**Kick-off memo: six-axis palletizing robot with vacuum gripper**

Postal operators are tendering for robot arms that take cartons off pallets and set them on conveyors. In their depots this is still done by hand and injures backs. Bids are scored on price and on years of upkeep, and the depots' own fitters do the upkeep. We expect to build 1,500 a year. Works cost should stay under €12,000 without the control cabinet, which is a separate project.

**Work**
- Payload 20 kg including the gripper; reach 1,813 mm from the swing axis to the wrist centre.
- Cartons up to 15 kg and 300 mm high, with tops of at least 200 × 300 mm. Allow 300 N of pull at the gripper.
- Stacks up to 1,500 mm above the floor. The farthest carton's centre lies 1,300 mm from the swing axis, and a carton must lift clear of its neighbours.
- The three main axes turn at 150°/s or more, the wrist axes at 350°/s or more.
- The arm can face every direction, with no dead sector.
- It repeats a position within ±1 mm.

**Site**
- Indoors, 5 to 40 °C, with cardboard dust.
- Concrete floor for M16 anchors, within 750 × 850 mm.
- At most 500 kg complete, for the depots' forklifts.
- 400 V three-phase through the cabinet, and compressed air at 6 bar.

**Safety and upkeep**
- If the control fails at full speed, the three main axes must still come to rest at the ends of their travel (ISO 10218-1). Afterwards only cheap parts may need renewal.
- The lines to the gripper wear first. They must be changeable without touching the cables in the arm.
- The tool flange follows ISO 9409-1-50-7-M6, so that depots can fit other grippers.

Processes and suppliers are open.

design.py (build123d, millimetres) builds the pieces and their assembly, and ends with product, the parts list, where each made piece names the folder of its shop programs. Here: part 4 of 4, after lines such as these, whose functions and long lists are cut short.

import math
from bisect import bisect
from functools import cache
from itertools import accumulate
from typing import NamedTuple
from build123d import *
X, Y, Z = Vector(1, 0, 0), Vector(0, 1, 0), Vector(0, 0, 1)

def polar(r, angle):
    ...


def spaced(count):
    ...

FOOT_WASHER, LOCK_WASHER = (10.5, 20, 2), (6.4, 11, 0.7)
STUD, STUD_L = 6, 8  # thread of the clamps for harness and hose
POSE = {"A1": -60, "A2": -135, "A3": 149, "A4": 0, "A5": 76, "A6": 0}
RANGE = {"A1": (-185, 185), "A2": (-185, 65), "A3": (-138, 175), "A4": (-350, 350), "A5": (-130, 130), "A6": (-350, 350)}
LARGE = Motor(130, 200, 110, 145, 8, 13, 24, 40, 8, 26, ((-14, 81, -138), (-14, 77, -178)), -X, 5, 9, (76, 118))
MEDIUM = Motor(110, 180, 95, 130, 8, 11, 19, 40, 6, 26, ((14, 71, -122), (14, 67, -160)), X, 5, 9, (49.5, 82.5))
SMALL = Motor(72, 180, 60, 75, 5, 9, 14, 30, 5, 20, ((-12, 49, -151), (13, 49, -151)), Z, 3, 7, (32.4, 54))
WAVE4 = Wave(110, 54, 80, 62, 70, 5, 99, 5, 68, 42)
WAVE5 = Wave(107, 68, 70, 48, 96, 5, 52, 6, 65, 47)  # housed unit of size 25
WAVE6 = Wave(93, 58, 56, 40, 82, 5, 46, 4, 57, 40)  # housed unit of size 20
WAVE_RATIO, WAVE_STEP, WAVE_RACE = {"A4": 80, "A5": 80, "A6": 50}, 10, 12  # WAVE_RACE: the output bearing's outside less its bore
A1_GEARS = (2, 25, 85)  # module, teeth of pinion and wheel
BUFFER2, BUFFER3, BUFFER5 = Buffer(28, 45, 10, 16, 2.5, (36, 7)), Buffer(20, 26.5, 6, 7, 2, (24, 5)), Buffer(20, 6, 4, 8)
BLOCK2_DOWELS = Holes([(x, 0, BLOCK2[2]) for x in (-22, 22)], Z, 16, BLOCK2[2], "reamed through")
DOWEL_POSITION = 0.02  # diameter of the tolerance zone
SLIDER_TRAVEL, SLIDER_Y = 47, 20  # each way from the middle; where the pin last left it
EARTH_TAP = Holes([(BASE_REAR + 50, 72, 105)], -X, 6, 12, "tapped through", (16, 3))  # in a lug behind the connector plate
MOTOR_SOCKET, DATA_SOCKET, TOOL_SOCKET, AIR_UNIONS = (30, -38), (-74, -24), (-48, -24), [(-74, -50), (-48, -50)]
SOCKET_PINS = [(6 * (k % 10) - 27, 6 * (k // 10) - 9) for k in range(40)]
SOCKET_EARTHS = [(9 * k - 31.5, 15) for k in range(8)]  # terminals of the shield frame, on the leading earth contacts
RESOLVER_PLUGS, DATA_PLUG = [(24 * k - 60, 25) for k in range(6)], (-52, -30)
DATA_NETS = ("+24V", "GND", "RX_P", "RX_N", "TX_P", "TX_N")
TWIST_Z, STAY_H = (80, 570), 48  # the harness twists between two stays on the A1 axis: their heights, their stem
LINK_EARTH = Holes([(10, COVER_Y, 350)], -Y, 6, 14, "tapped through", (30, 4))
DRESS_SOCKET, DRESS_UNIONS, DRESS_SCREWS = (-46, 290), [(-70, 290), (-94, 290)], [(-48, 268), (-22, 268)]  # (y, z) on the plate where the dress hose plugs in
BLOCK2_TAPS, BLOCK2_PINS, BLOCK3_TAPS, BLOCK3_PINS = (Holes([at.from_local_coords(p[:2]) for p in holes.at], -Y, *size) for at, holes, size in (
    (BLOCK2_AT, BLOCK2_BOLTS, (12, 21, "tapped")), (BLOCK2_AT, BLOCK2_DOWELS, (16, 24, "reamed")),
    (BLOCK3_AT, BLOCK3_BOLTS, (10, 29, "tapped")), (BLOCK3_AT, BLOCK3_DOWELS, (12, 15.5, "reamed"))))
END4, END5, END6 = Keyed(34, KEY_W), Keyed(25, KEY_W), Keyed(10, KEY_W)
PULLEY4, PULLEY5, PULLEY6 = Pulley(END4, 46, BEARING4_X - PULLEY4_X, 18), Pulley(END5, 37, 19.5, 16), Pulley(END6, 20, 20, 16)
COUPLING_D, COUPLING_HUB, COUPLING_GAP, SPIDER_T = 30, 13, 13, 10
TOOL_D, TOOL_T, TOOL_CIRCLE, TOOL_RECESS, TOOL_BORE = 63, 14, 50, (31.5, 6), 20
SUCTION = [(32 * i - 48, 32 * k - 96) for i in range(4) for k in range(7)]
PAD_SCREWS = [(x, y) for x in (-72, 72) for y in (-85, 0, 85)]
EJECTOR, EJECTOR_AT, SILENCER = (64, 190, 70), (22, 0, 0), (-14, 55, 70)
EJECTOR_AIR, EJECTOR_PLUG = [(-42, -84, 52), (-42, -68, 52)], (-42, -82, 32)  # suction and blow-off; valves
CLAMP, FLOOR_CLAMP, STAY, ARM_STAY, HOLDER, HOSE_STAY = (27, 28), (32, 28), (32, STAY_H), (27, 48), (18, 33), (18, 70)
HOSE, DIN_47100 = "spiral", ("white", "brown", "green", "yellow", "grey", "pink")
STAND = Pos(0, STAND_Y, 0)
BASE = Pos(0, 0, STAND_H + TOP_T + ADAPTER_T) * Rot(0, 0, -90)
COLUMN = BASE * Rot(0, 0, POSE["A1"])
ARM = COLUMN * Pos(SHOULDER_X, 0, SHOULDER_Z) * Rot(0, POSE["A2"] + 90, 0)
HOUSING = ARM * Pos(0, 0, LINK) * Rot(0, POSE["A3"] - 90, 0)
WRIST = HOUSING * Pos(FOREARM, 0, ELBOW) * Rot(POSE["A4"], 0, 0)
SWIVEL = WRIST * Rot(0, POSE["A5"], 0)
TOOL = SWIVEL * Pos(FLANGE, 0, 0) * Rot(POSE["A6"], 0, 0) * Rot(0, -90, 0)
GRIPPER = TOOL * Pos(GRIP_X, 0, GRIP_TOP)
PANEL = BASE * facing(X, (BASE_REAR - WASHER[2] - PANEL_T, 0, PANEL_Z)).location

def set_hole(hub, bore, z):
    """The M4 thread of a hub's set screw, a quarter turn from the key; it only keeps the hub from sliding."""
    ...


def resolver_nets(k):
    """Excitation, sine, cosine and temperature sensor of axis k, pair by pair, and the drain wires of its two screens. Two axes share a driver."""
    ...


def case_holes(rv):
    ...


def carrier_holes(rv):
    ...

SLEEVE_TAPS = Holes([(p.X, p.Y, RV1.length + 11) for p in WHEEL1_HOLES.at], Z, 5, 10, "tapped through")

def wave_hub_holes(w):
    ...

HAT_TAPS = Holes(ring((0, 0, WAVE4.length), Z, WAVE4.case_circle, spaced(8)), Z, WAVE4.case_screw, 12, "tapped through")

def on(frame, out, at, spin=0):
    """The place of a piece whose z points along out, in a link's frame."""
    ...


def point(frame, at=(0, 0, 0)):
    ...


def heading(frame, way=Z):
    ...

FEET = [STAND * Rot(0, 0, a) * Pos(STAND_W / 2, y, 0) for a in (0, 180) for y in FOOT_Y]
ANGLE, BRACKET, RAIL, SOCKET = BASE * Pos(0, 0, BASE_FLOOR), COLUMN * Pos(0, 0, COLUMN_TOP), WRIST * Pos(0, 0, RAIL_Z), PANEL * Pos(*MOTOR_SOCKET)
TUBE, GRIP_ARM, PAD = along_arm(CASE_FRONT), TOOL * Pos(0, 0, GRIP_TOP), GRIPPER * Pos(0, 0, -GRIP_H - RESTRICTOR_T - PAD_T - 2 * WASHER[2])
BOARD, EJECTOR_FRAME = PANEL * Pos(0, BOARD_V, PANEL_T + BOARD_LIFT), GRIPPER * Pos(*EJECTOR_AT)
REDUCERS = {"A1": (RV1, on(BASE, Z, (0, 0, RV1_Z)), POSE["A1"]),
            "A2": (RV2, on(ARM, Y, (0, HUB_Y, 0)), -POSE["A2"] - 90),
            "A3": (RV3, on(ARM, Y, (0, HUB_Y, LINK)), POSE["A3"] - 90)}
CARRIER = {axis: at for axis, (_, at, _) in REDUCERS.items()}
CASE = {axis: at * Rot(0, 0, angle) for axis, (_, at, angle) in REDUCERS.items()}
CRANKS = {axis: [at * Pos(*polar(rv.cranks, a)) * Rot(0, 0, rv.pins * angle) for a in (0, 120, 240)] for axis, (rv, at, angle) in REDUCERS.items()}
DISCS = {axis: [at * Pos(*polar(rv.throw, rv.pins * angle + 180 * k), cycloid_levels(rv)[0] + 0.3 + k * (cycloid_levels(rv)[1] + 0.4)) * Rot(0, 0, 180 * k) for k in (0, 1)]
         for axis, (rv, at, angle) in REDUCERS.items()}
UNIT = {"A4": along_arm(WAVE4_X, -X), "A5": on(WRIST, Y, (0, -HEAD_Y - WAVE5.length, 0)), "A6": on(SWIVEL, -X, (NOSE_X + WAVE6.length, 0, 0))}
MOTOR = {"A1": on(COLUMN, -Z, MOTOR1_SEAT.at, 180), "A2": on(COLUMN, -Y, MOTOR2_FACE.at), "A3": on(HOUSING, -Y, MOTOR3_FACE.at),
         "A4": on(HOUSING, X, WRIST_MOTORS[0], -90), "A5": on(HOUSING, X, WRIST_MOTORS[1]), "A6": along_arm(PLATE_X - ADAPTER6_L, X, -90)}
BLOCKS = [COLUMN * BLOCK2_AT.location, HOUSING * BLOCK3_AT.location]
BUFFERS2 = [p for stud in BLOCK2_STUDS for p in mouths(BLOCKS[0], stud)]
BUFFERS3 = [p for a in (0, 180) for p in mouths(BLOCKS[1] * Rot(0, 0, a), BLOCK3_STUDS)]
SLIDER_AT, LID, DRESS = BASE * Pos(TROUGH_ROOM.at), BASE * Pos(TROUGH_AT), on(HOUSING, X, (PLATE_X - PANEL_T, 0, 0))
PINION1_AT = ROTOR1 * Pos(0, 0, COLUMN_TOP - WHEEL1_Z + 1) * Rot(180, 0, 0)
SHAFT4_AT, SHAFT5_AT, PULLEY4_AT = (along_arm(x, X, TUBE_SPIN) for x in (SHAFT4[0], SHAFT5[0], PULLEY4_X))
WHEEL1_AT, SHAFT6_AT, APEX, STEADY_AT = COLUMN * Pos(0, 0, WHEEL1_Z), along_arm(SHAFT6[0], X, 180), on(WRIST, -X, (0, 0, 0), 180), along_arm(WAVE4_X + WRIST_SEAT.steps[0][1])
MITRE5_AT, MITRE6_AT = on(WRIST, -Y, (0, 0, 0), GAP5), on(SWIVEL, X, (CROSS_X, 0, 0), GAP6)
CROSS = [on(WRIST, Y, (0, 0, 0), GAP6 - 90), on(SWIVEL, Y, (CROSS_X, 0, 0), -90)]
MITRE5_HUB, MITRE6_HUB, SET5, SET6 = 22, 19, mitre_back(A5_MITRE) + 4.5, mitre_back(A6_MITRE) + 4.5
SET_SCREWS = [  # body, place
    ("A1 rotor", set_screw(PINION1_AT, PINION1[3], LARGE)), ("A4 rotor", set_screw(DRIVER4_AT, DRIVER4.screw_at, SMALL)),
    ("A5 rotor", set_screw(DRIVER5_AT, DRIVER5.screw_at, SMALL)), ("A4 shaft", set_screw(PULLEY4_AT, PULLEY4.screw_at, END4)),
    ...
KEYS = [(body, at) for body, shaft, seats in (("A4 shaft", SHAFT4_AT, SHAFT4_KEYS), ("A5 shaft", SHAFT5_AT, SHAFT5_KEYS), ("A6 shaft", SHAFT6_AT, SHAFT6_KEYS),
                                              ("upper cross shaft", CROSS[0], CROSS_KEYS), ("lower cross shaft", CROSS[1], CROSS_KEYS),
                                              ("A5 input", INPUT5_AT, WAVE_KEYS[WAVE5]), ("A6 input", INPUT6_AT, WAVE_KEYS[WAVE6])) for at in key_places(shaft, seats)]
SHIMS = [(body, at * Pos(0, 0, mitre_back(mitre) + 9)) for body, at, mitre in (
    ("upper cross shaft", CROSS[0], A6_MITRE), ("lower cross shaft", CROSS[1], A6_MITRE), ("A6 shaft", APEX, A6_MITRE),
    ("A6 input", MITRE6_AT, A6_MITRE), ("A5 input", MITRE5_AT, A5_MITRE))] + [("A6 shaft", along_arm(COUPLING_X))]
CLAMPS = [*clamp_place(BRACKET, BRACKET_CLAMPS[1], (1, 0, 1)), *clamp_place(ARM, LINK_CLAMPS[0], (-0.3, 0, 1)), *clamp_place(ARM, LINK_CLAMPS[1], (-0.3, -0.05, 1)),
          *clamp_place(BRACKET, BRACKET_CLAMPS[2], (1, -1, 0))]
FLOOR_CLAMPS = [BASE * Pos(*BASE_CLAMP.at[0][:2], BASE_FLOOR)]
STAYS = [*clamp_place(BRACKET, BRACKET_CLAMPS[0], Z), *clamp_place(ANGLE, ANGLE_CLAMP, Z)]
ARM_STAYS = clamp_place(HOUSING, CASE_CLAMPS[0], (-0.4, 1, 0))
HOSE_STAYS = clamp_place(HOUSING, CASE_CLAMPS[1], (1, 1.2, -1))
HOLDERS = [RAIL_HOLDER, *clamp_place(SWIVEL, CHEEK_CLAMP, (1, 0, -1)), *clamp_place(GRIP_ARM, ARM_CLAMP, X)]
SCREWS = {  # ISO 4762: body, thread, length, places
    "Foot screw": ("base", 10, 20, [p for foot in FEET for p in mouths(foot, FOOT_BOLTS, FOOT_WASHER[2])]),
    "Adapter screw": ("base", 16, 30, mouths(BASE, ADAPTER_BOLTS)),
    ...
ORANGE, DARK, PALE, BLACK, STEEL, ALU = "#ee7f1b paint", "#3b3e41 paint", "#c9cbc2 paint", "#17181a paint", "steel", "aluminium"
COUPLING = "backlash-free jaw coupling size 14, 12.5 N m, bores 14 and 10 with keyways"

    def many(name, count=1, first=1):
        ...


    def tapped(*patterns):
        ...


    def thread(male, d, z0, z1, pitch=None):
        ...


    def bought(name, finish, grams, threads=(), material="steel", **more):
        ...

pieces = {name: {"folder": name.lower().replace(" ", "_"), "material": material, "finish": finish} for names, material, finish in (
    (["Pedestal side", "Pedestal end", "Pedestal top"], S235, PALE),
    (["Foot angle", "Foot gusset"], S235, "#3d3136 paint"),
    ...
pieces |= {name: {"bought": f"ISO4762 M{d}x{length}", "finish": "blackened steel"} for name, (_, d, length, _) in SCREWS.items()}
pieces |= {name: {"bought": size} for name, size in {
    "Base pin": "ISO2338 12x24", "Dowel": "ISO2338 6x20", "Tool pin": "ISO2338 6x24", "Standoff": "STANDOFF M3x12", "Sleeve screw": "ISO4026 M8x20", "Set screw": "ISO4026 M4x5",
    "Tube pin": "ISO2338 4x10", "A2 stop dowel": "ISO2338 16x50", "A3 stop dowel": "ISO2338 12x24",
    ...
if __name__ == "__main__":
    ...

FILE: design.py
    pieces |= {name: bought(f"conduit clamp {bore} on an M{STUD} stem of {height}", "black plastic", 25 + height, thread(True, STUD, 0, -STUD_L), "PA6-GF30")
               for name, (bore, height) in {"Harness clamp": CLAMP, "Base clamp": FLOOR_CLAMP, "Harness stay": STAY, "Arm stay": ARM_STAY, "Hose stay": HOSE_STAY, "Hose holder": HOLDER}.items()}
    pieces |= {
        "Hose saddle": bought(f"open conduit saddle 26 on an M{STUD} stem", "black plastic", 20, thread(True, STUD, 0, -STUD_L), "PA6-GF30"),
        "Motor socket": bought("heavy-duty bulkhead socket size 16 B with flange seal, 40 contacts and leading earth, shield frame with 8 earth terminals, 690 V 16 A", ALU, 260, material="aluminium"),
        "Data socket": bought("M12 panel socket, 8 poles, with leads", "nickel", 25, thread(True, 16, 0, 12, 1.5), "brass"),
        "Tool socket": bought("M12 panel socket, 5 poles, solder cups", "nickel", 25, thread(True, 16, 0, 12, 1.5), "brass"),
        "Dress socket": bought("M12 panel feed-through, 5 poles, plug to socket", "nickel", 30, thread(True, 16, 0, 12, 1.5), "brass"),
        "Socket nut": bought("lock nut M16x1.5", "nickel", 4, thread(False, 16, 0, 4, 1.5), "brass"),
        "Air union": bought("push-in bulkhead union for 8 mm hose, with a plug-in reducer to 5 mm", "nickel", 20, thread(True, 14, 0, 12, 1), "brass"),
        "Union nut": bought("lock nut M14x1", "nickel", 3, thread(False, 14, 0, 4, 1), "brass"),
        "Earth lock washer": bought("serrated lock washer DIN 6798 A 6.4", "zinc steel", 0.4),  # drawn flat
        "Tube seal": bought("radial shaft seal 60x75x8", "black rubber", 22, material="rubber FKM"),
        "Sealing cap": bought("bore sealing cap 47x7", ORANGE, 14, material="rubber NBR"),
        "Oil plug": bought("taper plug DIN 906 M10x1, coated with sealant", "blackened steel", 4, thread(True, 10, 0, -8, 1)),
        "Support bearing": bought("sealed ball bearing 6808-2RS, 40x52x7", STEEL, 33),
        "Web circlip": bought("light-duty spiral circlip for bore 47, 3 x 0.79", "blackened steel", 3, flexible=True),
        "Neck circlip": bought("light-duty spiral circlip for bore 37, 2.5 x 0.79", "blackened steel", 2, flexible=True),
        "Shaft circlip": bought("plain circlip for shaft 25, SW 25", "blackened steel", 1, flexible=True),
        "Cross shaft circlip": bought("circlip DIN 472 19x1", "blackened steel", 0.6, flexible=True),
        "A4 shaft bearing": bought("sealed ball bearing 6807-2RS, 35x47x7", STEEL, 29),
        "A6 steady bearing": bought("sealed ball bearing 6700-2RS, 10x15x4", STEEL, 2),
        "Neck seal": bought("radial shaft seal 30x37x4", "black rubber", 3, material="rubber FKM"),
        "A6 shaft seal": bought("radial shaft seal 10x17x3", "black rubber", 1, material="rubber FKM"),
        "Cross shaft seal": bought("radial shaft seal 13x19x3", "black rubber", 1, material="rubber FKM"),
        "Pad sleeve": bought("spacer sleeve 5.3x10x17", "zinc steel", 7.5),
        "Key": bought("parallel key DIN 6885 A 3x3x12", STEEL, 0.8),
        "Shim": bought("ground shim ring 10x13x3, graded", STEEL, 1.3),
        "Neck shim": bought("ground shim ring 25x30x1, graded", STEEL, 1.7),
        "A5 buffer": bought(f"polyurethane stop buffer {BUFFER5.d} x {BUFFER5.length} with M{BUFFER5.stud} stud", "black rubber", 5, thread(True, BUFFER5.stud, 0, -BUFFER5.reach), "TPU"),
        "A6 pulley": bought("toothed steel pulley HTD 3M, 30 teeth, bore 10 with keyway", STEEL, 60, tapped(set_hole(PULLEY6.hub, END6.shaft, PULLEY6.screw_at))),
        "Arm belt": bought("toothed belt HTD 330-5M-9", "black rubber", 12, material="rubber CR"),
        "A6 belt": bought("toothed belt HTD 243-3M-9", "black rubber", 6, material="rubber CR"),
        **{f"Coupling {name} hub": bought(COUPLING, STEEL, 70, tapped(set_hole(COUPLING_D, end.shaft, COUPLING_HUB / 2))) for name, end in (("motor", SMALL), ("shaft", END6))},
        "Coupling spider": bought(COUPLING, "red plastic", 5, material="TPU"),
        "A5 driving mitre": bought("hardened and ground Zerol mitre gear, module 1.5, 28 teeth, bore 25 P6 with keyway", STEEL, 85),
        "A5 driven mitre": bought("hardened and ground Zerol mitre gear, module 1.5, 28 teeth, bore 10 with keyway", STEEL, 70, tapped(set_hole(MITRE5_HUB, END6.shaft, SET5))),
        "A6 mitre": bought("hardened and ground Zerol mitre gear, module 1, 24 teeth, bore 10 with keyway", STEEL, 28, tapped(set_hole(MITRE6_HUB, END6.shaft, SET6))),
        "Ejector": bought("multi-stage vacuum ejector, 6 bar, with non-return valve, 24 V 2 W valves for suction (normally open) and blow-off, and vacuum switch", "black plastic", 750, material="PA6-GF30")}

    pieces["Link arm"]["inside"] = DARK  # primer only
    pieces["Steady bush"]["set"] = True
    FRAMES = {"A1": ("Main", 1), "A2": ("Main", 2), "A3": ("Elbow", 1), "A4": ("Wrist", 1), "A5": ("Wrist", 2), "A6": ("Wrist", 3)}
    for size, rating, brake, grams in (("Main", "3.3 kW, 10 N m, 7 A, to 4500 rpm", 22, 12300), ("Elbow", "1.6 kW, 4.5 N m, 3.6 A, to 4500 rpm", 9, 6800),
                                       ("Wrist", "1.2 kW, 2 N m, 2.9 A, to 6000 rpm", 2.5, 3300)):
        for part, finish, share in (("frame", BLACK, 0.17), ("cap", BLACK, 0.1), ("stator", "copper", 0.38), ("rotor", STEEL, 0.18), ("bearing", STEEL, 0.012),
                                    ("brake", "blackened steel", 0.12), ("resolver", "brass", 0.026)):
            pieces[f"{size} motor {part}"] = bought(f"AC servo motor 400 V, {rating}, with shaft seal, resolver and 24 V brake of {brake} N m", finish, round(grams * share))
    for axis, torque, grams in (("A1", 980, (7300, 5900, 310, 1900, 250, 50, 950)), ("A2", 1225, (4100, 4950, 350, 1600, 185, 40, 220)), ("A3", 412, (1780, 2100, 170, 720, 130, 25, 190))):
        rv = REDUCERS[axis][0]
        parts = (("reducer case", "blackened steel", tapped(case_holes(rv))), ("reducer carrier", STEEL, tapped(carrier_holes(rv))), ("crank", STEEL, []), ("cycloid disc", STEEL, []),
                 ("main bearing", STEEL, []), ("lip seal", "black rubber", []), ("input gear", STEEL, tapped(SLEEVE_TAPS) if rv.hollow else []))
        for (part, finish, threads), mass in zip(parts, grams):
            pieces[f"{axis} {part}"] = bought(f"two-stage cycloidal reducer {rv.ratio}:1, {torque} N m", finish, mass, threads)
    for axis, w, kind, grams in (("A4", WAVE4, "82 N m, hollow shaft, two output bearings for 500 N m of tilt", (1350, 900, 360, 115, 15)),
                                 ("A5", WAVE5, "size 25, 82 N m, sealed and keyed input shaft", (1250, 420, 210, 70, 7)),
                                 ("A6", WAVE6, "size 20, 33 N m, sealed and keyed input shaft", (900, 260, 140, 55, 5))):
        parts = (("circular spline", ORANGE, tapped(HAT_TAPS) if axis == "A4" else []),
                 ("flexspline", ORANGE if axis == "A4" else STEEL, tapped(wave_hub_holes(w))), ("wave generator", STEEL, []), ("crossed roller bearing", STEEL, []), ("lip seal", "black rubber", []))
        for (part, finish, threads), mass in zip(parts, grams):
            pieces[f"{axis} {part}"] = bought(f"strain wave reducer {WAVE_RATIO[axis]}:1, {kind}", finish, mass, threads)

    # ------------------------------------------------------------ bodies and joints

    def stator(axis):
        size, k = FRAMES[axis]
        return [f"{size} motor {part}-{k}" for part in ("stator", "frame", "cap", "brake", "resolver")] + many(f"{size} motor bearing", 2, 2 * k - 1)

    def rotor(axis):
        return "{} motor rotor-{}".format(*FRAMES[axis])

    def gear_case(axis):
        if axis in REDUCERS:
            return [f"{axis} reducer case-1", f"{axis} lip seal-1", *many(f"{axis} main bearing", 2)]
        return [f"{axis} {part}-1" for part in ("circular spline", "lip seal")] + many(f"{axis} crossed roller bearing", 2 if axis == "A4" else 1)

    def reducer(axis):
        if axis in REDUCERS:
            return gear_case(axis) + [f"{axis} reducer carrier-1", f"{axis} input gear-1", *many(f"{axis} crank", 3), *many(f"{axis} cycloid disc", 2)]
        return gear_case(axis) + [f"{axis} flexspline-1", f"{axis} wave generator-1"]

    bodies = {  # a bearing is one piece, listed with one of the parts that it joins, and a belt stays with its housing
        "base": ["Base-1", "A1 reducer carrier-1"],
        "column": ["Column-1", "Tube seal-1", "Harness bracket-1", "Harness clamp-1", "Harness clamp-4", "Harness stay-1", *many("Oil plug", 3, 2),
                   "Stop pin-1", "Shoulder stop block-1", *many("A2 stop dowel", 2), *many("A2 buffer", 2), *many("A2 buffer cap", 2),
                   "A1 case O-ring-1", "A2 case O-ring-1", *many("Main motor O-ring", 2), *gear_case("A1"), *gear_case("A2"), *stator("A1"), *stator("A2")],
        "link arm": ["Link arm-1", "Shoulder cover-1", "Elbow cover-1", "A2 reducer carrier-1", "A3 reducer carrier-1", "Shoulder stop pin-1", "Elbow stop pin-1",
                     "Type plate-1", "Earth lock washer-2", *many("Harness clamp", 2, 2)],
        "arm": ["Arm housing-1", "Motor plate-1", "Motor adapter-1", "Forearm-1", "A4 shaft bearing-1", "Web circlip-1", *many("Arm belt", 2), "Arm stay-1", "Hose stay-1",
                "Stop block-1", "A3 stop dowel-1", "A3 case O-ring-1", "Elbow motor O-ring-1", *many("Dowel", 2), *many("Oil plug", 2, 5), *many("A3 buffer", 2), *many("Motor washer", 12),
                *many("A3 buffer cap", 2), *many("Hatch cover", 2), "Dress plate-1", "Dress socket-1", "Socket nut-3", *many("Air union", 2, 3), *many("Union nut", 2, 3),
                *gear_case("A3"), *gear_case("A4"), *stator("A3"), *stator("A4"), *stator("A5"), *stator("A6")],
        "wrist": ["Wrist housing-1", "A4 flexspline-1", "Sealing cap-1", *many("A5 shaft bearing", 2, 2), *many("Neck circlip", 2), "Cross shaft circlip-1", "Support bearing-1", "Hose rail-1",
                  "Steady ring-1", "Neck seal-1", "Cross shaft seal-1", *many("Seal spacer", 2), "Oil plug-7", *many("A5 buffer", 2),
                  *many("Cross shaft bearing", 2), "Hose holder-1", "Hose saddle-1", *gear_case("A5")],
        "swivel": ["Swivel housing-1", "Swivel cheek-1", "Belt cover-1", "Hose holder-2", "A5 flexspline-1", "Dowel-3", "A6 belt-1", "Cross shaft circlip-2", *many("Cross shaft bearing", 2, 3),
                   "Cross shaft seal-2", *many("Seal spacer", 2, 3), "Oil plug-8", "Idler eccentric-1", *many("Idler bearing", 2), *gear_case("A6")],
        "flange": ["Tool flange-1", "A6 flexspline-1", "Tool pin-1", "Gripper spacer-1", "Gripper arm-1", "Gripper housing-1", *many("End cap", 2),
                   "Restrictor plate-1", "Pad plate-1", "Foam pad-1", "Ejector-1", "Ejector O-ring-1", "Hose holder-3", *many("Suction gasket", 2), *many("Pad sleeve", len(PAD_SCREWS))],
        "A1 stop": ["Stop slider-1"], "A1 input": ["A1 input gear-1", "A1 wheel-1"],
        "A1 rotor": [rotor("A1"), "A1 pinion-1"], "A2 rotor": [rotor("A2"), "A2 input gear-1"], "A3 rotor": [rotor("A3"), "A3 input gear-1"],
        "A4 rotor": [rotor("A4"), "A4 motor pulley-1"], "A5 rotor": [rotor("A5"), "A5 motor pulley-1"],
        "A4 shaft": ["A4 shaft-1", "A4 shaft pulley-1", "A4 wave generator-1", "A5 shaft bearing-1"],
        "A5 shaft": ["A5 shaft-1", "A5 shaft pulley-1", "A5 driving mitre-1", "Shaft circlip-1", "Neck shim-1", "A6 shaft seal-1", "Steady bush-1", "A6 steady bearing-1", *many("A6 shaft bearing", 2)],
        "A6 shaft": ["A6 shaft-1", rotor("A6"), "Coupling motor hub-1", "Coupling spider-1", "Coupling shaft hub-1", "A6 mitre-1"],
        "A5 input": ["A5 wave generator-1", "A5 driven mitre-1"], "A6 input": ["A6 wave generator-1", "A6 mitre-4"],
        "upper cross shaft": ["Cross shaft-1", "A6 mitre-2", "A6 pulley-1"], "lower cross shaft": ["Cross shaft-2", "A6 mitre-3", "A6 pulley-2"]}
    for name, (body, _, _, places) in SCREWS.items():
        bodies[body] += many(name, len(places))
    for name, copies in (("Set screw", SET_SCREWS), ("Key", KEYS), ("Shim", SHIMS)):
        for k, (body, _) in enumerate(copies, 1):
            bodies[body].append(f"{name}-{k}")

    def hinge(name, parent, child, frame, way=Z):
        return {"name": name, "type": "hinge", "on": parent, "moves": child, "at": point(frame), "axis": heading(frame, way)}

    AXES = {"A1": ("base", "column", CARRIER["A1"], Z), "A2": ("column", "link arm", ARM, Y), "A3": ("link arm", "arm", HOUSING, Y),
            "A4": ("arm", "wrist", UNIT["A4"], -Z), "A5": ("wrist", "swivel", WRIST, Y), "A6": ("swivel", "flange", TOOL, -Z)}
    # The ranges are the controller's; the stops of A1, A2, A3 and A5 lie just beyond them
    joints = [hinge(axis, *AXES[axis]) | {"range": [end - POSE[axis] for end in RANGE[axis]]} for axis in AXES]
    joints.append(hinge("A1 stop", "base", "A1 stop", SLIDER_AT, Y) | {"type": "slide", "range": [side * SLIDER_TRAVEL - SLIDER_Y for side in (-1, 1)]})
    couples = []

    def geared(body, parent, frame, drive, ratio, between, **how):
        joints.append(hinge(body, parent, body, frame))
        couples.append({"follows": body, "drive": drive, "ratio": ratio, "between": between, **how})

    for axis, carrier, case, sun, sense in (("A1", "base", "column", "A1 input", 1), ("A2", "link arm", "column", "A2 rotor", -1), ("A3", "link arm", "arm", "A3 rotor", 1)):
        rv = REDUCERS[axis][0]
        geared(sun, case, CASE[axis], axis, -sense * rv.ratio, [f"{axis} input gear-1", f"{axis} reducer carrier-1"], unit=True)
        for k, at in enumerate(CRANKS[axis], 1):
            bodies[f"{axis} crank {k}"] = [f"{axis} crank-{k}"]
            geared(f"{axis} crank {k}", carrier, at, sun, -rv.pins / rv.ratio, [f"{axis} crank-{k}", f"{axis} input gear-1"], unit=True)
        for k, at in enumerate(DISCS[axis], 1):
            bodies[f"{axis} disc {k}"] = [f"{axis} cycloid disc-{k}"]
            geared(f"{axis} disc {k}", f"{axis} crank 1", at * Pos(*polar(rv.cranks, 180 * (k - 1))), f"{axis} crank 1", -1, [f"{axis} cycloid disc-{k}", f"{axis} crank-1"], unit=True)
    geared("A1 rotor", "column", PINION1_AT, "A1 input", -A1_GEARS[2] / A1_GEARS[1], ["A1 pinion-1", "A1 wheel-1"])
    geared("A4 shaft", "arm", PULLEY4_AT, "A4", -WAVE_RATIO["A4"], ["A4 wave generator-1", "A4 flexspline-1"], unit=True)
    geared("A4 rotor", "arm", MOTOR["A4"], "A4 shaft", 1, ["A4 motor pulley-1", "A4 shaft pulley-1"], belt="Arm belt-1")
    # The A5 and A6 motors also make up for the turn of A4, and the A6 motor for that of A5; each couple names its main drive only
    geared("A5 input", "wrist", MITRE5_AT, "A5", WAVE_RATIO["A5"], ["A5 wave generator-1", "A5 flexspline-1"], unit=True)
    geared("A5 shaft", "wrist", on(WRIST, X, (-44, 0, 0)), "A5 input", 1, ["A5 driving mitre-1", "A5 driven mitre-1"])
    geared("A5 rotor", "arm", MOTOR["A5"], "A5 shaft", 1, ["A5 motor pulley-1", "A5 shaft pulley-1"], belt="Arm belt-2")
    geared("A6 input", "swivel", MITRE6_AT, "A6", -WAVE_RATIO["A6"], ["A6 wave generator-1", "A6 flexspline-1"], unit=True)
    geared("lower cross shaft", "swivel", CROSS[1], "A6 input", -1, ["A6 mitre-3", "A6 mitre-4"])
    geared("upper cross shaft", "wrist", CROSS[0], "lower cross shaft", 1, ["A6 pulley-1", "A6 pulley-2"], belt="A6 belt-1")
    geared("A6 shaft", "wrist", APEX, "upper cross shaft", -1, ["A6 mitre-1", "A6 mitre-2"])

    joins = [
        *[[wall, "Pedestal top-1", "weld"] for wall in many("Pedestal side", 2) + many("Pedestal end", 2)],  # MAG fillets
        *[[end, side, "weld"] for end in many("Pedestal end", 2) for side in many("Pedestal side", 2)],
        *[[f"Foot gusset-{k}", f"Foot angle-{k}", "weld"] for k in range(1, len(FEET) + 1)],
        *[[pin, "Adapter plate-1", "press"] for pin in many("Base pin", 2)],
        *[[stud, "Connector plate-1", "press"] for stud in many("Standoff", 6)],
        *[[pin, "Arm housing-1", "press"] for pin in many("Dowel", 2) + ["A4 shaft bearing-1"]],
        *[[part, "Wrist housing-1", "press"] for part in ["Sealing cap-1", "A5 shaft bearing-2", "Support bearing-1", "Steady ring-1", "Neck seal-1", "Cross shaft seal-1", *many("Cross shaft bearing", 2)]],
        *[[part, "Swivel housing-1", "press"] for part in ["Dowel-3", "Cross shaft seal-2", *many("Cross shaft bearing", 2, 3)]],
        *[[part, "A5 shaft-1", "press"] for part in ["A5 driving mitre-1", "A6 shaft seal-1", *many("A6 shaft bearing", 2)]],
        *[[pin, "Column-1", "press"] for pin in ["Stop pin-1", *many("A2 stop dowel", 2)]], *[[pin, "Link arm-1", "press"] for pin in ("Shoulder stop pin-1", "Elbow stop pin-1")],
        *[[f"{axis} buffer cap-{k}", f"{axis} buffer-{k}", "glue"] for axis in ("A2", "A3") for k in (1, 2)],
        ["Steady bush-1", "A6 steady bearing-1", "stake"], ["Type plate-1", "Link arm-1", "glue"],
        ["A3 stop dowel-1", "Arm housing-1", "press"], ["Tube pin-1", "Base-1", "press"], ["A5 shaft bearing-3", "Steady ring-1", "press"],
        *[[bearing, "Idler eccentric-1", "glue"] for bearing in many("Idler bearing", 2)],  # retaining compound
        *[[cap, "Gripper housing-1", "glue"] for cap in many("End cap", 2)],  # adhesive sealant makes the sawn ends airtight
        ["Tube seal-1", "Column-1", "press"], ["A5 shaft bearing-1", "A4 shaft pulley-1", "press"], ["Tool pin-1", "Gripper spacer-1", "press"], ["Foam pad-1", "Pad plate-1", "glue"]]

    # ------------------------------------------------------------ order of assembly

    def put(names, frame=None, way=Z, travel=60):
        step = {"put": [names] if isinstance(names, str) else names}
        return step if frame is None else step | {"from": heading(frame, way), "travel": travel}

    def via(name, frame, *moves):
        return {"put": [name], "path": [[move.length * v for v in heading(frame, move)] for move in moves]}

    def group(name, steps, *way):
        return [{"group": name, "steps": steps}, put("@" + name, *way)]

    def fasten(name, count=None, first=1, travel=20):
        _, _, length, places = SCREWS[name]
        return put(many(name, count or len(places), first), places[first - 1], Z, length + travel)

    def tighten(k, travel=12):
        return put(f"Set screw-{k}", SET_SCREWS[k - 1][1], Z, travel)

    def motor(axis):
        return stator(axis) + [rotor(axis)]

    def motor_with(axis, hub, k):
        return group(f"{axis} motor", [put(motor(axis)), put(hub, MOTOR[axis]), tighten(k)], MOTOR[axis], -Z, 80)

    def stretched(name):
        return {"put": [name], "in_place": "wound"}

    def stop_block(axis, name, frame, buffers):
        return group(f"{axis} stop", [put(name), *(put(f"{axis} {part}-{k}", at) for k, at in enumerate(buffers, 1) for part in ("buffer", "buffer cap"))], frame)

    def key(k):
        return put(f"Key-{k}", KEYS[k - 1][1], Z, 5)

    def motor_washers(k):
        return put(many("Motor washer", 4, 4 * k - 3), HOUSING, -X, 200)

    def cross_shaft(k):
        inner, outer = many("Cross shaft bearing", 2, 2 * k - 1)
        at = CROSS[k - 1]
        return [*group(f"cross shaft {k}", [put(f"Cross shaft-{k}"), put(inner, at, -Z), put(f"Shim-{k}", at, -Z), key(5 + 2 * k)], at, Z, 70),
                *(put(part, at, Z, 70) for part in (f"Seal spacer-{2 * k - 1}", f"Cross shaft seal-{k}", f"Seal spacer-{2 * k}", outer, f"Cross shaft circlip-{k}")),
                tighten(10 + k, 45), key(6 + 2 * k)]

    pedestal = [put("Pedestal top-1"), put(many("Pedestal end", 2), STAND, -Z), put("Pedestal side-1", STAND, X), put("Pedestal side-2", STAND, -X)]
    feet = [step for k, foot in enumerate(FEET, 1)
            for step in (*group(f"foot {k}", [put(f"Foot angle-{k}"), put(f"Foot gusset-{k}", foot, X + Z)], foot, X),
                         put(many("Foot washer", 2, 2 * k - 1), foot, X), fasten("Foot screw", 2, 2 * k - 1))]
    base = [put("Base-1"), put(["Tube pin-1", "Drain O-ring-1"], BASE), put("Cable tube-1", BASE), stretched("Tube O-ring-1"), put(reducer("A1"), BASE, Z, 130),
            fasten("A1 carrier screw", travel=200), put("Oil plug-1", BASE, -Y), 
            {"group": "angle", "steps": [put("Harness angle-1"), put("Harness stay-2", STAYS[1])]}, via("@angle", BASE, Z * 50, X * -420),
            *(via(screw, BASE, Z * 110, X * -400) for screw in many("Angle screw", 2)), via("Base clamp-1", BASE, Z * 50, X * -170),
            put(["Stop slider-1", *many("Crush sleeve", 2)], BASE), put("Trough lid-1", BASE), fasten("Lid screw"), put(many("Sleeve screw", 2), BASE)]
    connector_plate = [
        put("Connector plate-1"), put(many("Standoff", 6), PANEL, -Z), put(["Motor socket-1", "Data socket-1", "Tool socket-1", *many("Air union", 2)], PANEL, -Z),
        fasten("Socket screw"), put(many("Socket nut", 2) + many("Union nut", 2), PANEL), put("Connector gasket-1", PANEL), put(many("Connector washer", 6), PANEL),
        put("Resolver board-1", PANEL), fasten("Board screw")]
    dress_plate = [put("Dress plate-1"), put(["Dress socket-1", *many("Air union", 2, 3)], DRESS, -Z), put(["Socket nut-3", *many("Union nut", 2, 3)], DRESS)]
    link_arm = [put("Link arm-1"), put(["Shoulder stop pin-1", "Elbow stop pin-1", "Type plate-1"], ARM, Y, 70), put("Harness clamp-2", CLAMPS[1]), put("Harness clamp-3", CLAMPS[2])]
    arm_housing = [
        put("Arm housing-1"), put("A3 case O-ring-1", HOUSING, -Y), put(reducer("A3"), HOUSING, -Y, 90), fasten("A3 case screw"),
        put("A3 stop dowel-1", HOUSING, -Y), *stop_block("A3", "Stop block-1", BLOCKS[1], BUFFERS3), fasten("A3 stop screw"),
        put(many("Oil plug", 2, 5), HOUSING, Y), put(many("Dowel", 2), HOUSING, -X), put("A4 shaft bearing-1", HOUSING, -X, 90), put("Web circlip-1", HOUSING, -X, 80),
        *group("A4 shaft", [put("A4 shaft-1"), key(2)], HOUSING, X, 110), key(1),
        *group("A4 pulley", [put("A4 shaft pulley-1"), put("A5 shaft bearing-1", HOUSING, -X)], HOUSING, -X, 80), tighten(4, 110)]
    forearm = [put("Forearm-1"), put(reducer("A4"), HOUSING, X), fasten("A4 case screw", travel=210)]
    swivel = [
        put("Swivel housing-1"), put("Dowel-3", SWIVEL, -Y), put("A6 mitre-3", SWIVEL, X), *cross_shaft(2),
        *group("A6 unit", [put(reducer("A6")), put("Shim-4", SWIVEL, -X), key(12), put("A6 mitre-4", SWIVEL, -X), tighten(10)], SWIVEL, X), fasten("A6 case screw"),
        put("Tool flange-1", SWIVEL, X), fasten("Flange screw"), put("Oil plug-8", SWIVEL)]
    wrist = [
        put("Wrist housing-1"), put("A5 shaft bearing-2", WRIST, X, 110), put("Neck circlip-1", WRIST, X, 110), put("Support bearing-1", WRIST, Y),
        put(["Oil plug-7", "A5 buffer-2"], WRIST, -Z), put("A5 buffer-1", WRIST),
        *group("A5 shaft", [put("A5 shaft-1"), *(put(part, WRIST, X) for part in ("A6 shaft seal-1", "Shaft circlip-1", "A6 shaft bearing-2"))], WRIST, -X, 420),
        put("Neck shim-1", WRIST, X, 110), via("Key-4", SHAFT5_AT, X * 2, Z * 110), put("Neck seal-1", WRIST, X, 110), put("A5 driving mitre-1", WRIST, X, 110),
        *group("steady", [put("Steady ring-1"), put("A5 shaft bearing-3", WRIST, -X), put("Neck circlip-2", WRIST, -X)], WRIST, -X, 400),
        *group("A6 shaft", [put("A6 shaft-1"), put("Shim-3", WRIST, X), key(6), put("A6 mitre-1", WRIST, X), tighten(8)], WRIST, X, 880),
        # the bush goes over the free end of the A6 shaft, on a mandrel whose stop brings its groove under the set screws
        *group("steady bush", [put("Steady bush-1"), put("A6 steady bearing-1", WRIST, X)], WRIST, -X, 420), *(tighten(k, 60) for k in (15, 16, 17)),
        put("A6 shaft bearing-1", WRIST, -X), put("Shim-6", WRIST, -X), key(5),
        via("A6 mitre-2", WRIST, X * 10, Y * -70), *cross_shaft(1), put("Sealing cap-1", WRIST, X),
        *group("A5 unit", [put(reducer("A5")), put("Shim-5", WRIST, Y), key(11), put("A5 driven mitre-1", WRIST, Y), tighten(9)], WRIST, -Y), fasten("A5 case screw"),
        *group("swivel", swivel, WRIST, Y, 160), put("Swivel cheek-1", WRIST, -Y), fasten("A5 output screw"), fasten("Cheek screw"),
        # the A6 belt is too short to pass over a flange: it goes on together with both its pulleys
        *group("A6 belt", [put(many("A6 pulley", 2)), stretched("A6 belt-1")], WRIST, Y), tighten(13), tighten(14),
        *group("idler", [put("Idler eccentric-1"), *(put(bearing, WRIST, Y) for bearing in many("Idler bearing", 2))], WRIST, Y), fasten("Idler screw"), put("Belt cover-1", WRIST, Y), fasten("Belt cover screw")]
    gripper = [
        put("Gripper housing-1"), put("End cap-1", GRIPPER, Y), fasten("End cap screw", 4), put("End cap-2", GRIPPER, -Y), fasten("End cap screw", 4, 5),
        *(put(part, GRIPPER, -Z) for part in ("Suction gasket-1", "Restrictor plate-1", many("Pad sleeve", len(PAD_SCREWS)), "Suction gasket-2", "Pad plate-1")),
        fasten("Pad screw"), put("Foam pad-1", GRIPPER, -Z),
        put("Gripper arm-1", GRIPPER), fasten("Gripper screw"), put("Ejector O-ring-1", GRIPPER), put("Ejector-1", GRIPPER), fasten("Ejector screw"), put("Hose holder-3", GRIPPER)]
    # Covers, motor plate, the cases of the wrist's reducers and the base's sole go on with liquid gasket, keyed hubs with retaining compound, which seals their keyways.
    # Each arm belt hangs on its shaft's pulley and is led onto the motor's through a window. A1 to A3 and both rooms of the mitre gears are filled with oil last.
    order = [
        *group("pedestal", pedestal), *feet, put("Adapter plate-1", BASE), fasten("Adapter screw"), put(many("Base pin", 2), BASE),
        *group("base", base, BASE), fasten("Base bolt"), put("A1 wheel-1", BASE), fasten("A1 wheel screw"),
        *group("column", [put("Column-1"), put("Tube seal-1", COLUMN, -Z, 70), put(["A1 case O-ring-1", "Stop pin-1"], COLUMN, -Z)], BASE, Z, 90), fasten("A1 case screw"),
        put(["Oil plug-2", "Main motor O-ring-1"], COLUMN), *motor_with("A1", "A1 pinion-1", 1), fasten("A1 motor screw"),
        *group("bracket", [put("Harness bracket-1"), put("Harness stay-1", STAYS[0]), put("Harness clamp-1", CLAMPS[0]), put("Harness clamp-4", CLAMPS[3])], COLUMN), fasten("Bracket screw"),
        put("A2 case O-ring-1", COLUMN, -Y), put(reducer("A2"), COLUMN, -Y, 90), fasten("A2 case screw"),
        put(many("A2 stop dowel", 2), COLUMN, -Y), *stop_block("A2", "Shoulder stop block-1", BLOCKS[0], BUFFERS2), fasten("A2 stop screw"),
        put([*many("Oil plug", 2, 3), "Main motor O-ring-2"], COLUMN, Y),
        put(motor("A2"), COLUMN, Y, 90), fasten("A2 motor screw"), *group("link arm", link_arm, COLUMN, -Y), fasten("A2 carrier screw", travel=90),
        *group("arm housing", arm_housing, ARM, Y), fasten("A3 carrier screw", travel=90), put(["Shoulder cover-1", "Elbow cover-1"], ARM, -Y), fasten("Hub cover screw"),
        put("Elbow motor O-ring-1", HOUSING, Y), put(motor("A3"), HOUSING, Y, 90), fasten("A3 motor screw"), *group("forearm", forearm, HOUSING, X, 250), fasten("Forearm screw"),
        *group("wrist", wrist, HOUSING, X, 410), *[via(f"A4 output screw-{k}", UNIT["A4"], Z * -24, Vector(polar(200, a))) for k, a in enumerate(spaced(8), 1)],
        put("Arm belt-1", HOUSING, -X), key(3), put("A5 shaft pulley-1", HOUSING, -X), tighten(5, 110), put("Arm belt-2", HOUSING, -X),
        put("Coupling shaft hub-1", HOUSING, -X), tighten(6), put("Coupling spider-1", HOUSING, -X),
        put("Motor plate-1", HOUSING, -X, 90), fasten("Motor plate screw"),
        *group("dress plate", dress_plate, HOUSING, -X), fasten("Dress plate screw"),
        *motor_with("A4", "A4 motor pulley-1", 2), motor_washers(1), fasten("Wrist motor screw", 4, 1, 200),
        *motor_with("A5", "A5 motor pulley-1", 3), motor_washers(2), fasten("Wrist motor screw", 4, 5, 200),
        put("Motor adapter-1", HOUSING, -X), *motor_with("A6", "Coupling motor hub-1", 7), motor_washers(3), fasten("A6 motor screw", travel=180),
        put("Hatch cover-1", HOUSING, Y), fasten("Hatch screw", 4), put("Hatch cover-2", HOUSING, -Y, 20), fasten("Hatch screw", 4, 5),
        put("Arm stay-1", ARM_STAYS[0]), put("Hose stay-1", HOSE_STAYS[0]), put("Hose rail-1", RAIL), fasten("Rail screw"), put(["Hose holder-1", "Hose saddle-1"], RAIL), put("Hose holder-2", HOLDERS[1]),
        *group("spacer", [put("Gripper spacer-1"), put("Tool pin-1", TOOL)], TOOL, -Z), *group("gripper", gripper, TOOL, -Z), fasten("Tool screw"),
        put("Earth lock washer-2", ARM, -Y), fasten("Bonding screw"),
        put("Earth lock washer-1", BASE, -X), fasten("Earth screw", travel=60), *group("connector plate", connector_plate, PANEL, -Z), fasten("Connector plate screw")]

    # ------------------------------------------------------------ wiring
    # The control cabinet, which is left out, holds the drives, the fuses, the contactors and the stop circuit, and feeds:
    #   3 x 400 V PWM from each of six drives (A1, A2 7 A; A3 3.6 A; A4 to A6 2.9 A; 2.5 times that for a second): motor socket, a sheathed and screened 600/1000 V core for each phase, the motor's power plug
    #   24 V, 0.8 A from each of six brake outputs, cut with the drives by the stop button: the same socket and plugs
    #   24 V, 0.5 A and RS-422 for the resolver board: data socket, J7; J1 to J6 serve each motor's resolver and temperature sensor
    #   24 V, 0.3 A for the ejector's valves and vacuum switch: tool socket; air at 6 bar for suction and blow-off: two unions
    # The motor cables' screens are clamped all round in the plugs and on the motor socket's shield frame; the resolver cables' drain wires end on the board's chassis rail.
    # The set is made of thin members, so that it bears the twist of A1: no cable is over 4.7 across (430 degrees a metre each way), the hoses are 5 x 3.
    # They lie loose and greased along the axis for 480 mm, and are clamped untwisted at A1 = 0: 385 degrees a metre at the ends of its range.
    # The dress hose, which wears first, plugs in on the arm housing and is changed alone.

    def end(copy, kind, frame, at, out, **more):
        return {"on": copy, "by": kind, "at": point(frame, at), "out": heading(frame, out), **more}

    def grip(name, places, size):
        return {f"{name} {k}": {"by": f"{name}-{k}", "at": point(at, Z * size[1]), "along": heading(at, X)} for k, at in enumerate(places, 1)}

    def run(start, length, frame, points, stop, cover=None):
        way = [start, length, *(point(frame, p) for p in points), stop]
        return {"via": way, "cover": cover} if cover else way

    contacts = {str(k): point(SOCKET, (*at, 10)) for k, at in enumerate(SOCKET_PINS, 1)} | {f"PE{k}": point(SOCKET, (*at, 14)) for k, at in enumerate(SOCKET_EARTHS, 1)}
    ends = {"X30": end("Motor socket-1", "lead", SOCKET, (0, 0, 10), Z, pins=contacts),
            "PE": end("Earth screw-1", "ring M6", BASE, Vector(EARTH_TAP.at[0]) - X * LOCK_WASHER[2], -Y, row=heading(BASE, -X)),
            "bond": end("Bonding screw-1", "ring M6", ARM, Vector(LINK_EARTH.at[0]) - Y * LOCK_WASHER[2], -Z, row=heading(ARM, -Y)),
            "X32": end("Tool socket-1", "solder", PANEL, (*TOOL_SOCKET, 12), Z), "X41": end("Dress socket-1", "M12 5", DRESS, (*DRESS_SOCKET, -15), -Z)}
    dress_ends = {"X42": end("Dress socket-1", "M12 5", DRESS, (*DRESS_SOCKET, 12), Z), "valves": end("Ejector-1", "M12 5", EJECTOR_FRAME, EJECTOR_PLUG, -X)}
    wires = [["PE", "X30.PE8", "PE.1", "4 mm2 flex green-yellow"], ["PE", "X30.PE7", "bond.1", "2.5 mm2 flex green-yellow"]]
    tool_cores = [[net, str(pin), str(pin), colour, 0.3] for pin, (net, colour) in enumerate((("TOOL_24V", "brown"), ("SUCK", "white"), ("TOOL_0V", "blue"), ("VACUUM_OK", "black"), ("BLOW", "grey")), 1)]
    cables, dress_cables = ([{"kind": f"5x{size} robot cable", "from": a, "to": b, "cores": tool_cores}] for size, a, b in ((0.14, "X32", "X41"), (0.25, "X42", "valves")))
    for k, (union, coupling, port) in enumerate(zip(AIR_UNIONS, DRESS_UNIONS, EJECTOR_AIR), 1):
        ends |= {f"air {k}": end(f"Air union-{k}", "fitting", PANEL, (*union, 12), Z), f"arm air {k}": end(f"Air union-{k + 2}", "fitting", DRESS, (*coupling, -15), -Z)}
        dress_ends |= {f"dress air {k}": end(f"Air union-{k + 2}", "fitting", DRESS, (*coupling, 12), Z), f"port {k}": end("Ejector-1", "fitting", EJECTOR_FRAME, port, -X)}
        cables.append({"kind": "black PU hose", "d": 5, "from": f"air {k}", "to": f"arm air {k}"})
        dress_cables.append({"kind": "black PU hose", "d": 8, "from": f"dress air {k}", "to": f"port {k}"})
    for k, (axis, m, plug, size, amps) in enumerate((("A1", LARGE, "M23 6", 1.5, 7), ("A2", LARGE, "M23 6", 1.5, 7), ("A3", MEDIUM, "M23 6", 0.75, 3.6),
                                                     ("A4", SMALL, "M17 6", 0.5, 2.9), ("A5", SMALL, "M17 6", 0.5, 2.9), ("A6", SMALL, "M17 6", 0.5, 2.9)), 1):
        ends |= {f"J{k}": {"board": "Resolver board-1", "ref": f"J{k}", "keyed": "label"},
                 f"XM{k}": end(stator(axis)[2], plug, MOTOR[axis], m.sockets[0], m.way, keyed="label"),
                 f"XP{k}": end(stator(axis)[2], "M12 12", MOTOR[axis], m.sockets[1], m.way, keyed="label")}
        power, first = {"from": "X30", "to": f"XM{k}"}, 6 * k - 6
        wires.append(["PE", f"X30.PE{k}", f"XM{k}.3", f"{size} mm2 flex green-yellow"])  # 5 + PE power insert: contact 3 is the leading earth
        for phase, pin, colour in (("U", 1, "brown"), ("V", 2, "black"), ("W", 6, "grey")):
            cables.append({"kind": f"1x{size} screened robot cable 600 V", **power, "cores": [[f"{phase}{k}", str(first + pin), str(pin), colour, amps]]})
        cables.append({"kind": "2x0.25 robot cable", **power,
                       "cores": [[net, str(first + pin), str(pin), colour, 0.8] for net, pin, colour in ((f"BRAKE{k}", 4, "red"), (f"BRAKE{k}_0V", 5, "blue"))]})
        for pins in ((1, 2, 7, 8, 9), (3, 4, 5, 6, 10)):  # excitation and temperature; sine and cosine
            cables.append({"kind": "5x0.08 screened robot cable, two twisted pairs and drain", "from": f"J{k}", "to": f"XP{k}",
                           "cores": [[resolver_nets(k)[pin - 1], str(pin), str(pin), colour, 0.06] for pin, colour in zip(pins, DIN_47100)]})

    runs = [
        # slack in the base lets the connector plate swing out far enough to unplug the board
        run("X30", 188, BASE, [(-232, 30, 70), (-218, 28, 86), (-202, 20, 100), (-185, 10, 100), (-168, 0, 85), (-152, -5, 58), (-135, -2, 45)], "Base clamp 1"),
        run("PE", 180, BASE, [(-200, 25, 85), (-160, 3, 48)], "Base clamp 1"), run("X32", 225, BASE, [(-200, -70, 100), (-160, -45, 75)], "Base clamp 1"),
        run("air 1", 205, BASE, [(-195, -85, 45), (-160, -45, 40)], "Base clamp 1"), run("air 2", 190, BASE, [(-200, -62, 38), (-165, -40, 32)], "Base clamp 1"),
        *[run(f"J{k}", 260, BASE, [(-190, u + math.copysign(15, u), 155), (-190, u + math.copysign(35, u), 100), (-175, u / 2, 55)], "Base clamp 1") for k, (u, _) in enumerate(RESOLVER_PLUGS, 1)],
        run("Base clamp 1", 143, BASE, [(-80, 0, 37), (-45, 0, 32), (-13, 0, 45)], "Harness stay 2"),
        run("Harness stay 2", TWIST_Z[1] - TWIST_Z[0] + 3, BASE, [(0, 0, 160), (0, 0, 240), (0, 0, 340)], "Harness stay 1"),  # twists with A1
        run("Harness stay 1", 420, COLUMN, [(-10, 30, 612), (0, 85, 595), (25, 112, 530)], "XM1", "sleeve"),
        run("Harness stay 1", 235, COLUMN, [(-10, 25, 608), (-5, 65, 595), (0, 85, 550)], "XP1", "grey sleeve"),
        run("Harness stay 1", 222, COLUMN, [(-8, 30, 613), (5, 100, 608)], "XM2", "sleeve"),
        run("Harness stay 1", 280, COLUMN, [(-10, 30, 610), (10, 140, 600)], "XP2", "grey sleeve"),
        run("Harness stay 1", 550, COLUMN, [(-40, -35, 626), (-110, -88, 590), (-155, -92, 495), (-160, -92, 400), (-138, -118, 333)], "Harness clamp 4", "sleeve"),
        run("Harness clamp 4", 210, COLUMN, [(-25, -235, 335)], "Harness clamp 1", "sleeve"),
        run("Harness clamp 1", 610, COLUMN, [(125, -260, 460), (200, -270, 505), (235, -275, 580), (200, -270, 655), (120, -260, 680), (35, -250, 675)], "Harness clamp 2", "sleeve"),  # loop over A2
        ["Harness clamp 2", 95, "bond"],
        run("Harness clamp 2", 392, ARM, [(-66, -238, 375), (-94, -205, 460), (-95, -175, 550)], "Harness clamp 3", "sleeve"),
        # bows over the elbow cover and rolls into a loop with A3, behind the plane of the end stop
        run("Harness clamp 3", 910, HOUSING, [(-30, -200, -115), (-90, -255, -20), (-80, -295, 95), (-20, -290, 200), (55, -230, 275), (100, -120, 315)], "Arm stay 1", "sleeve"),
        run("Arm stay 1", 295, HOUSING, [(40, 50, 335), (-45, 20, 330), (-65, -30, 305)], "X41"),
        run("Arm stay 1", 280, HOUSING, [(40, 50, 340), (-20, 5, 335), (-30, -50, 305)], "arm air 1"),
        run("Arm stay 1", 300, HOUSING, [(40, 50, 345), (-20, 0, 340), (-30, -70, 305)], "arm air 2"),
        run("Arm stay 1", 395, HOUSING, [(85, 100, 285), (130, 124, 180), (135, 126, 100)], "XM3", "sleeve"),
        run("Arm stay 1", 415, HOUSING, [(80, 105, 290), (115, 145, 180), (115, 164, 90)], "XP3", "grey sleeve"),
        run("Arm stay 1", 225, HOUSING, [(45, 75, 285)], "XM4", "sleeve"),
        run("Arm stay 1", 265, HOUSING, [(50, 85, 280), (0, 96, 225)], "XP4", "grey sleeve"),
        run("Arm stay 1", 280, HOUSING, [(50, 65, 320), (10, 45, 305), (5, -15, 285)], "XM5", "sleeve"),
        run("Arm stay 1", 230, HOUSING, [(45, 50, 315), (5, 15, 290)], "XP5", "grey sleeve"),
        run("Arm stay 1", 375, HOUSING, [(60, 90, 285), (40, 104, 200), (-20, 72, 162)], "XM6", "sleeve"),
        run("Arm stay 1", 410, HOUSING, [(65, 90, 285), (45, 104, 185), (-25, 70, 137)], "XP6", "grey sleeve")]
    dress_runs = [
        *[[start, length, "Hose stay 1"] for start, length in (("X42", 130), ("dress air 1", 180), ("dress air 2", 195))],
        run("Hose stay 1", 620, HOUSING, [(230, 50, 255), (245, 120, 210), (270, 195, 165), (320, 215, 140), (362, 175, 150), (378, 100, 185), (410, 28, 220)], "Hose holder 1", HOSE),  # winds round the forearm with A4
        run("Hose holder 1", 605, WRIST, [(-260, 0, 79), (-136, 0, 78), (-30, -38, 88), (40, -108, 58), (40, -129, -5)], "Hose holder 2", HOSE),  # unwinds with A5
        run("Hose holder 2", 660, TOOL, [(-75, -135, 65), (-180, -145, 35), (-240, -120, -30), (-170, -90, -50), (-80, -82, 10)], "Hose holder 3", HOSE),  # loop for A6, behind the wrist and above the suction face
        ["Hose holder 3", 75, "valves"], ["Hose holder 3", 122, "port 1"], ["Hose holder 3", 122, "port 2"]]

    harnesses = [
        {"name": "Arm cable set", "after": "Earth screw-1", "ends": ends, "runs": runs, "wires": wires, "cables": cables,
         "holds": grip("Base clamp", FLOOR_CLAMPS, FLOOR_CLAMP) | grip("Harness clamp", CLAMPS, CLAMP) | grip("Harness stay", STAYS, STAY) | grip("Arm stay", ARM_STAYS, ARM_STAY)},
        {"name": "Dress hose", "ends": dress_ends, "runs": dress_runs, "cables": dress_cables, "holds": grip("Hose stay", HOSE_STAYS, HOSE_STAY) | grip("Hose holder", HOLDERS, HOLDER)},
        {"name": "Data lead", "after": "Board screw-6",
         "ends": {"X31": end("Data socket-1", "lead", PANEL, (*DATA_SOCKET, 12), Z), "J7": {"board": "Resolver board-1", "ref": "J7"}},
         "runs": [run("X31", 70, PANEL, [(-64, -12, 42)], "J7", "twisted")],
         "wires": [[net, f"X31.{pin}", f"J7.{pin}", f"0.25 mm2 {colour}", 0.5 if pin < 3 else 0.03] for pin, (net, colour) in enumerate(zip(DATA_NETS, DIN_47100), 1)]}]

    def pose(seconds, *angles):
        return {"move": {axis: angle - POSE[axis] for axis, angle in zip(POSE, angles)}, "seconds": seconds}

    product = {
        "name": "Six-axis palletizing robot with vacuum gripper",
        "yearly": 1500,
        "pieces": pieces, "bodies": bodies, "joins": joins, "joints": joints, "couples": couples, "order": order, "harnesses": harnesses,
        "followers": [{"joint": "A1 stop", "between": ["Stop slider-1", "Stop pin-1"], "pushed": True}],
        "stops": [{"joint": "A1 stop", "at": side * SLIDER_TRAVEL - SLIDER_Y, "between": ["Stop slider-1", f"Crush sleeve-{k}"]} for k, side in ((1, -1), (2, 1))],
        # Rated: the lesser of the reducer's rating and motor torque x ratio x efficiency (0.72 to 0.8 cycloidal, 0.62 strain wave, 0.85 belts, mitres and seals)
        # With the tool level, the gripper and a carton of 15 kg ask 76 N m of A4 or A5 and 25 N m of A6
        "drives": [{"joint": axis, "by": [stator(axis)[0], rotor(axis)], "rated": rated, "peak": peak, "speed": speed, "brake": True, **coupled}
                   for axis, rated, peak, speed, coupled in (("A1", 900, 2200, 200, {}), ("A2", 1150, 2800, 175, {}), ("A3", 410, 1000, 190, {}),
                                                             ("A4", 82, 178, 430, {}), ("A5", 82, 178, 430, {"with": "A4"}), ("A6", 33, 73, 630, {"with": "A4"}))],
        # Past -102 degrees of A5 the gripper clears the hose saddle only when A6 turns it aside
        "tools": [{"on": "Tool flange-1", "at": point(TOOL), "payload_kg": 20}],
        # Both dowels of the A2 stop block are round, to share the blow, so their holes are held to close positions
        "tolerances": {name: {"features": [{"at": point(Pos(), Vector(p) - holes.out * holes.depth / 2), "size": "H7", "position": DOWEL_POSITION} for p in holes.at]}
                       for name, holes in (("Column", BLOCK2_PINS), ("Shoulder stop block", BLOCK2_DOWELS))},
        "stands": False, "mounted": many("Foot angle", len(FEET)),  # on M16 floor anchors, which belong to the site
        "show": [
            pose(1.2, 0, -74, 74, 0, 90, 0), pose(0.7, 0, -69, 98, 0, 61, 0), pose(0.7, 0, -77, 72, 0, 95, 0),
            pose(1.4, -100, -62, 68, 0, 84, 170), pose(0.8, -100, -43, 92, 0, 41, 170), pose(1, -80, -95, 95, 90, -60, 90), pose(1, *POSE.values())],
        "spec": {"grams": 250_000 + 5_000 + 165_000,  # the arm; gripper and pedestal are estimates
                 "loads": [{"on": "Pad plate-1", "newtons": 300, "way": [0, 0, -1], "at": point(PAD)}],  # a carton of 15 kg at 2 g
                 "mates": [["Tool flange-1", f"PCD {TOOL_CIRCLE}"]],
                 "flows": [{"of": "air", "bar": 0.6, "bore": 1.4, "in": point(PAD, (*SUCTION[0], 2)), "out": point(EJECTOR_FRAME, Vector(SILENCER) + Z * 26)}]},
    }
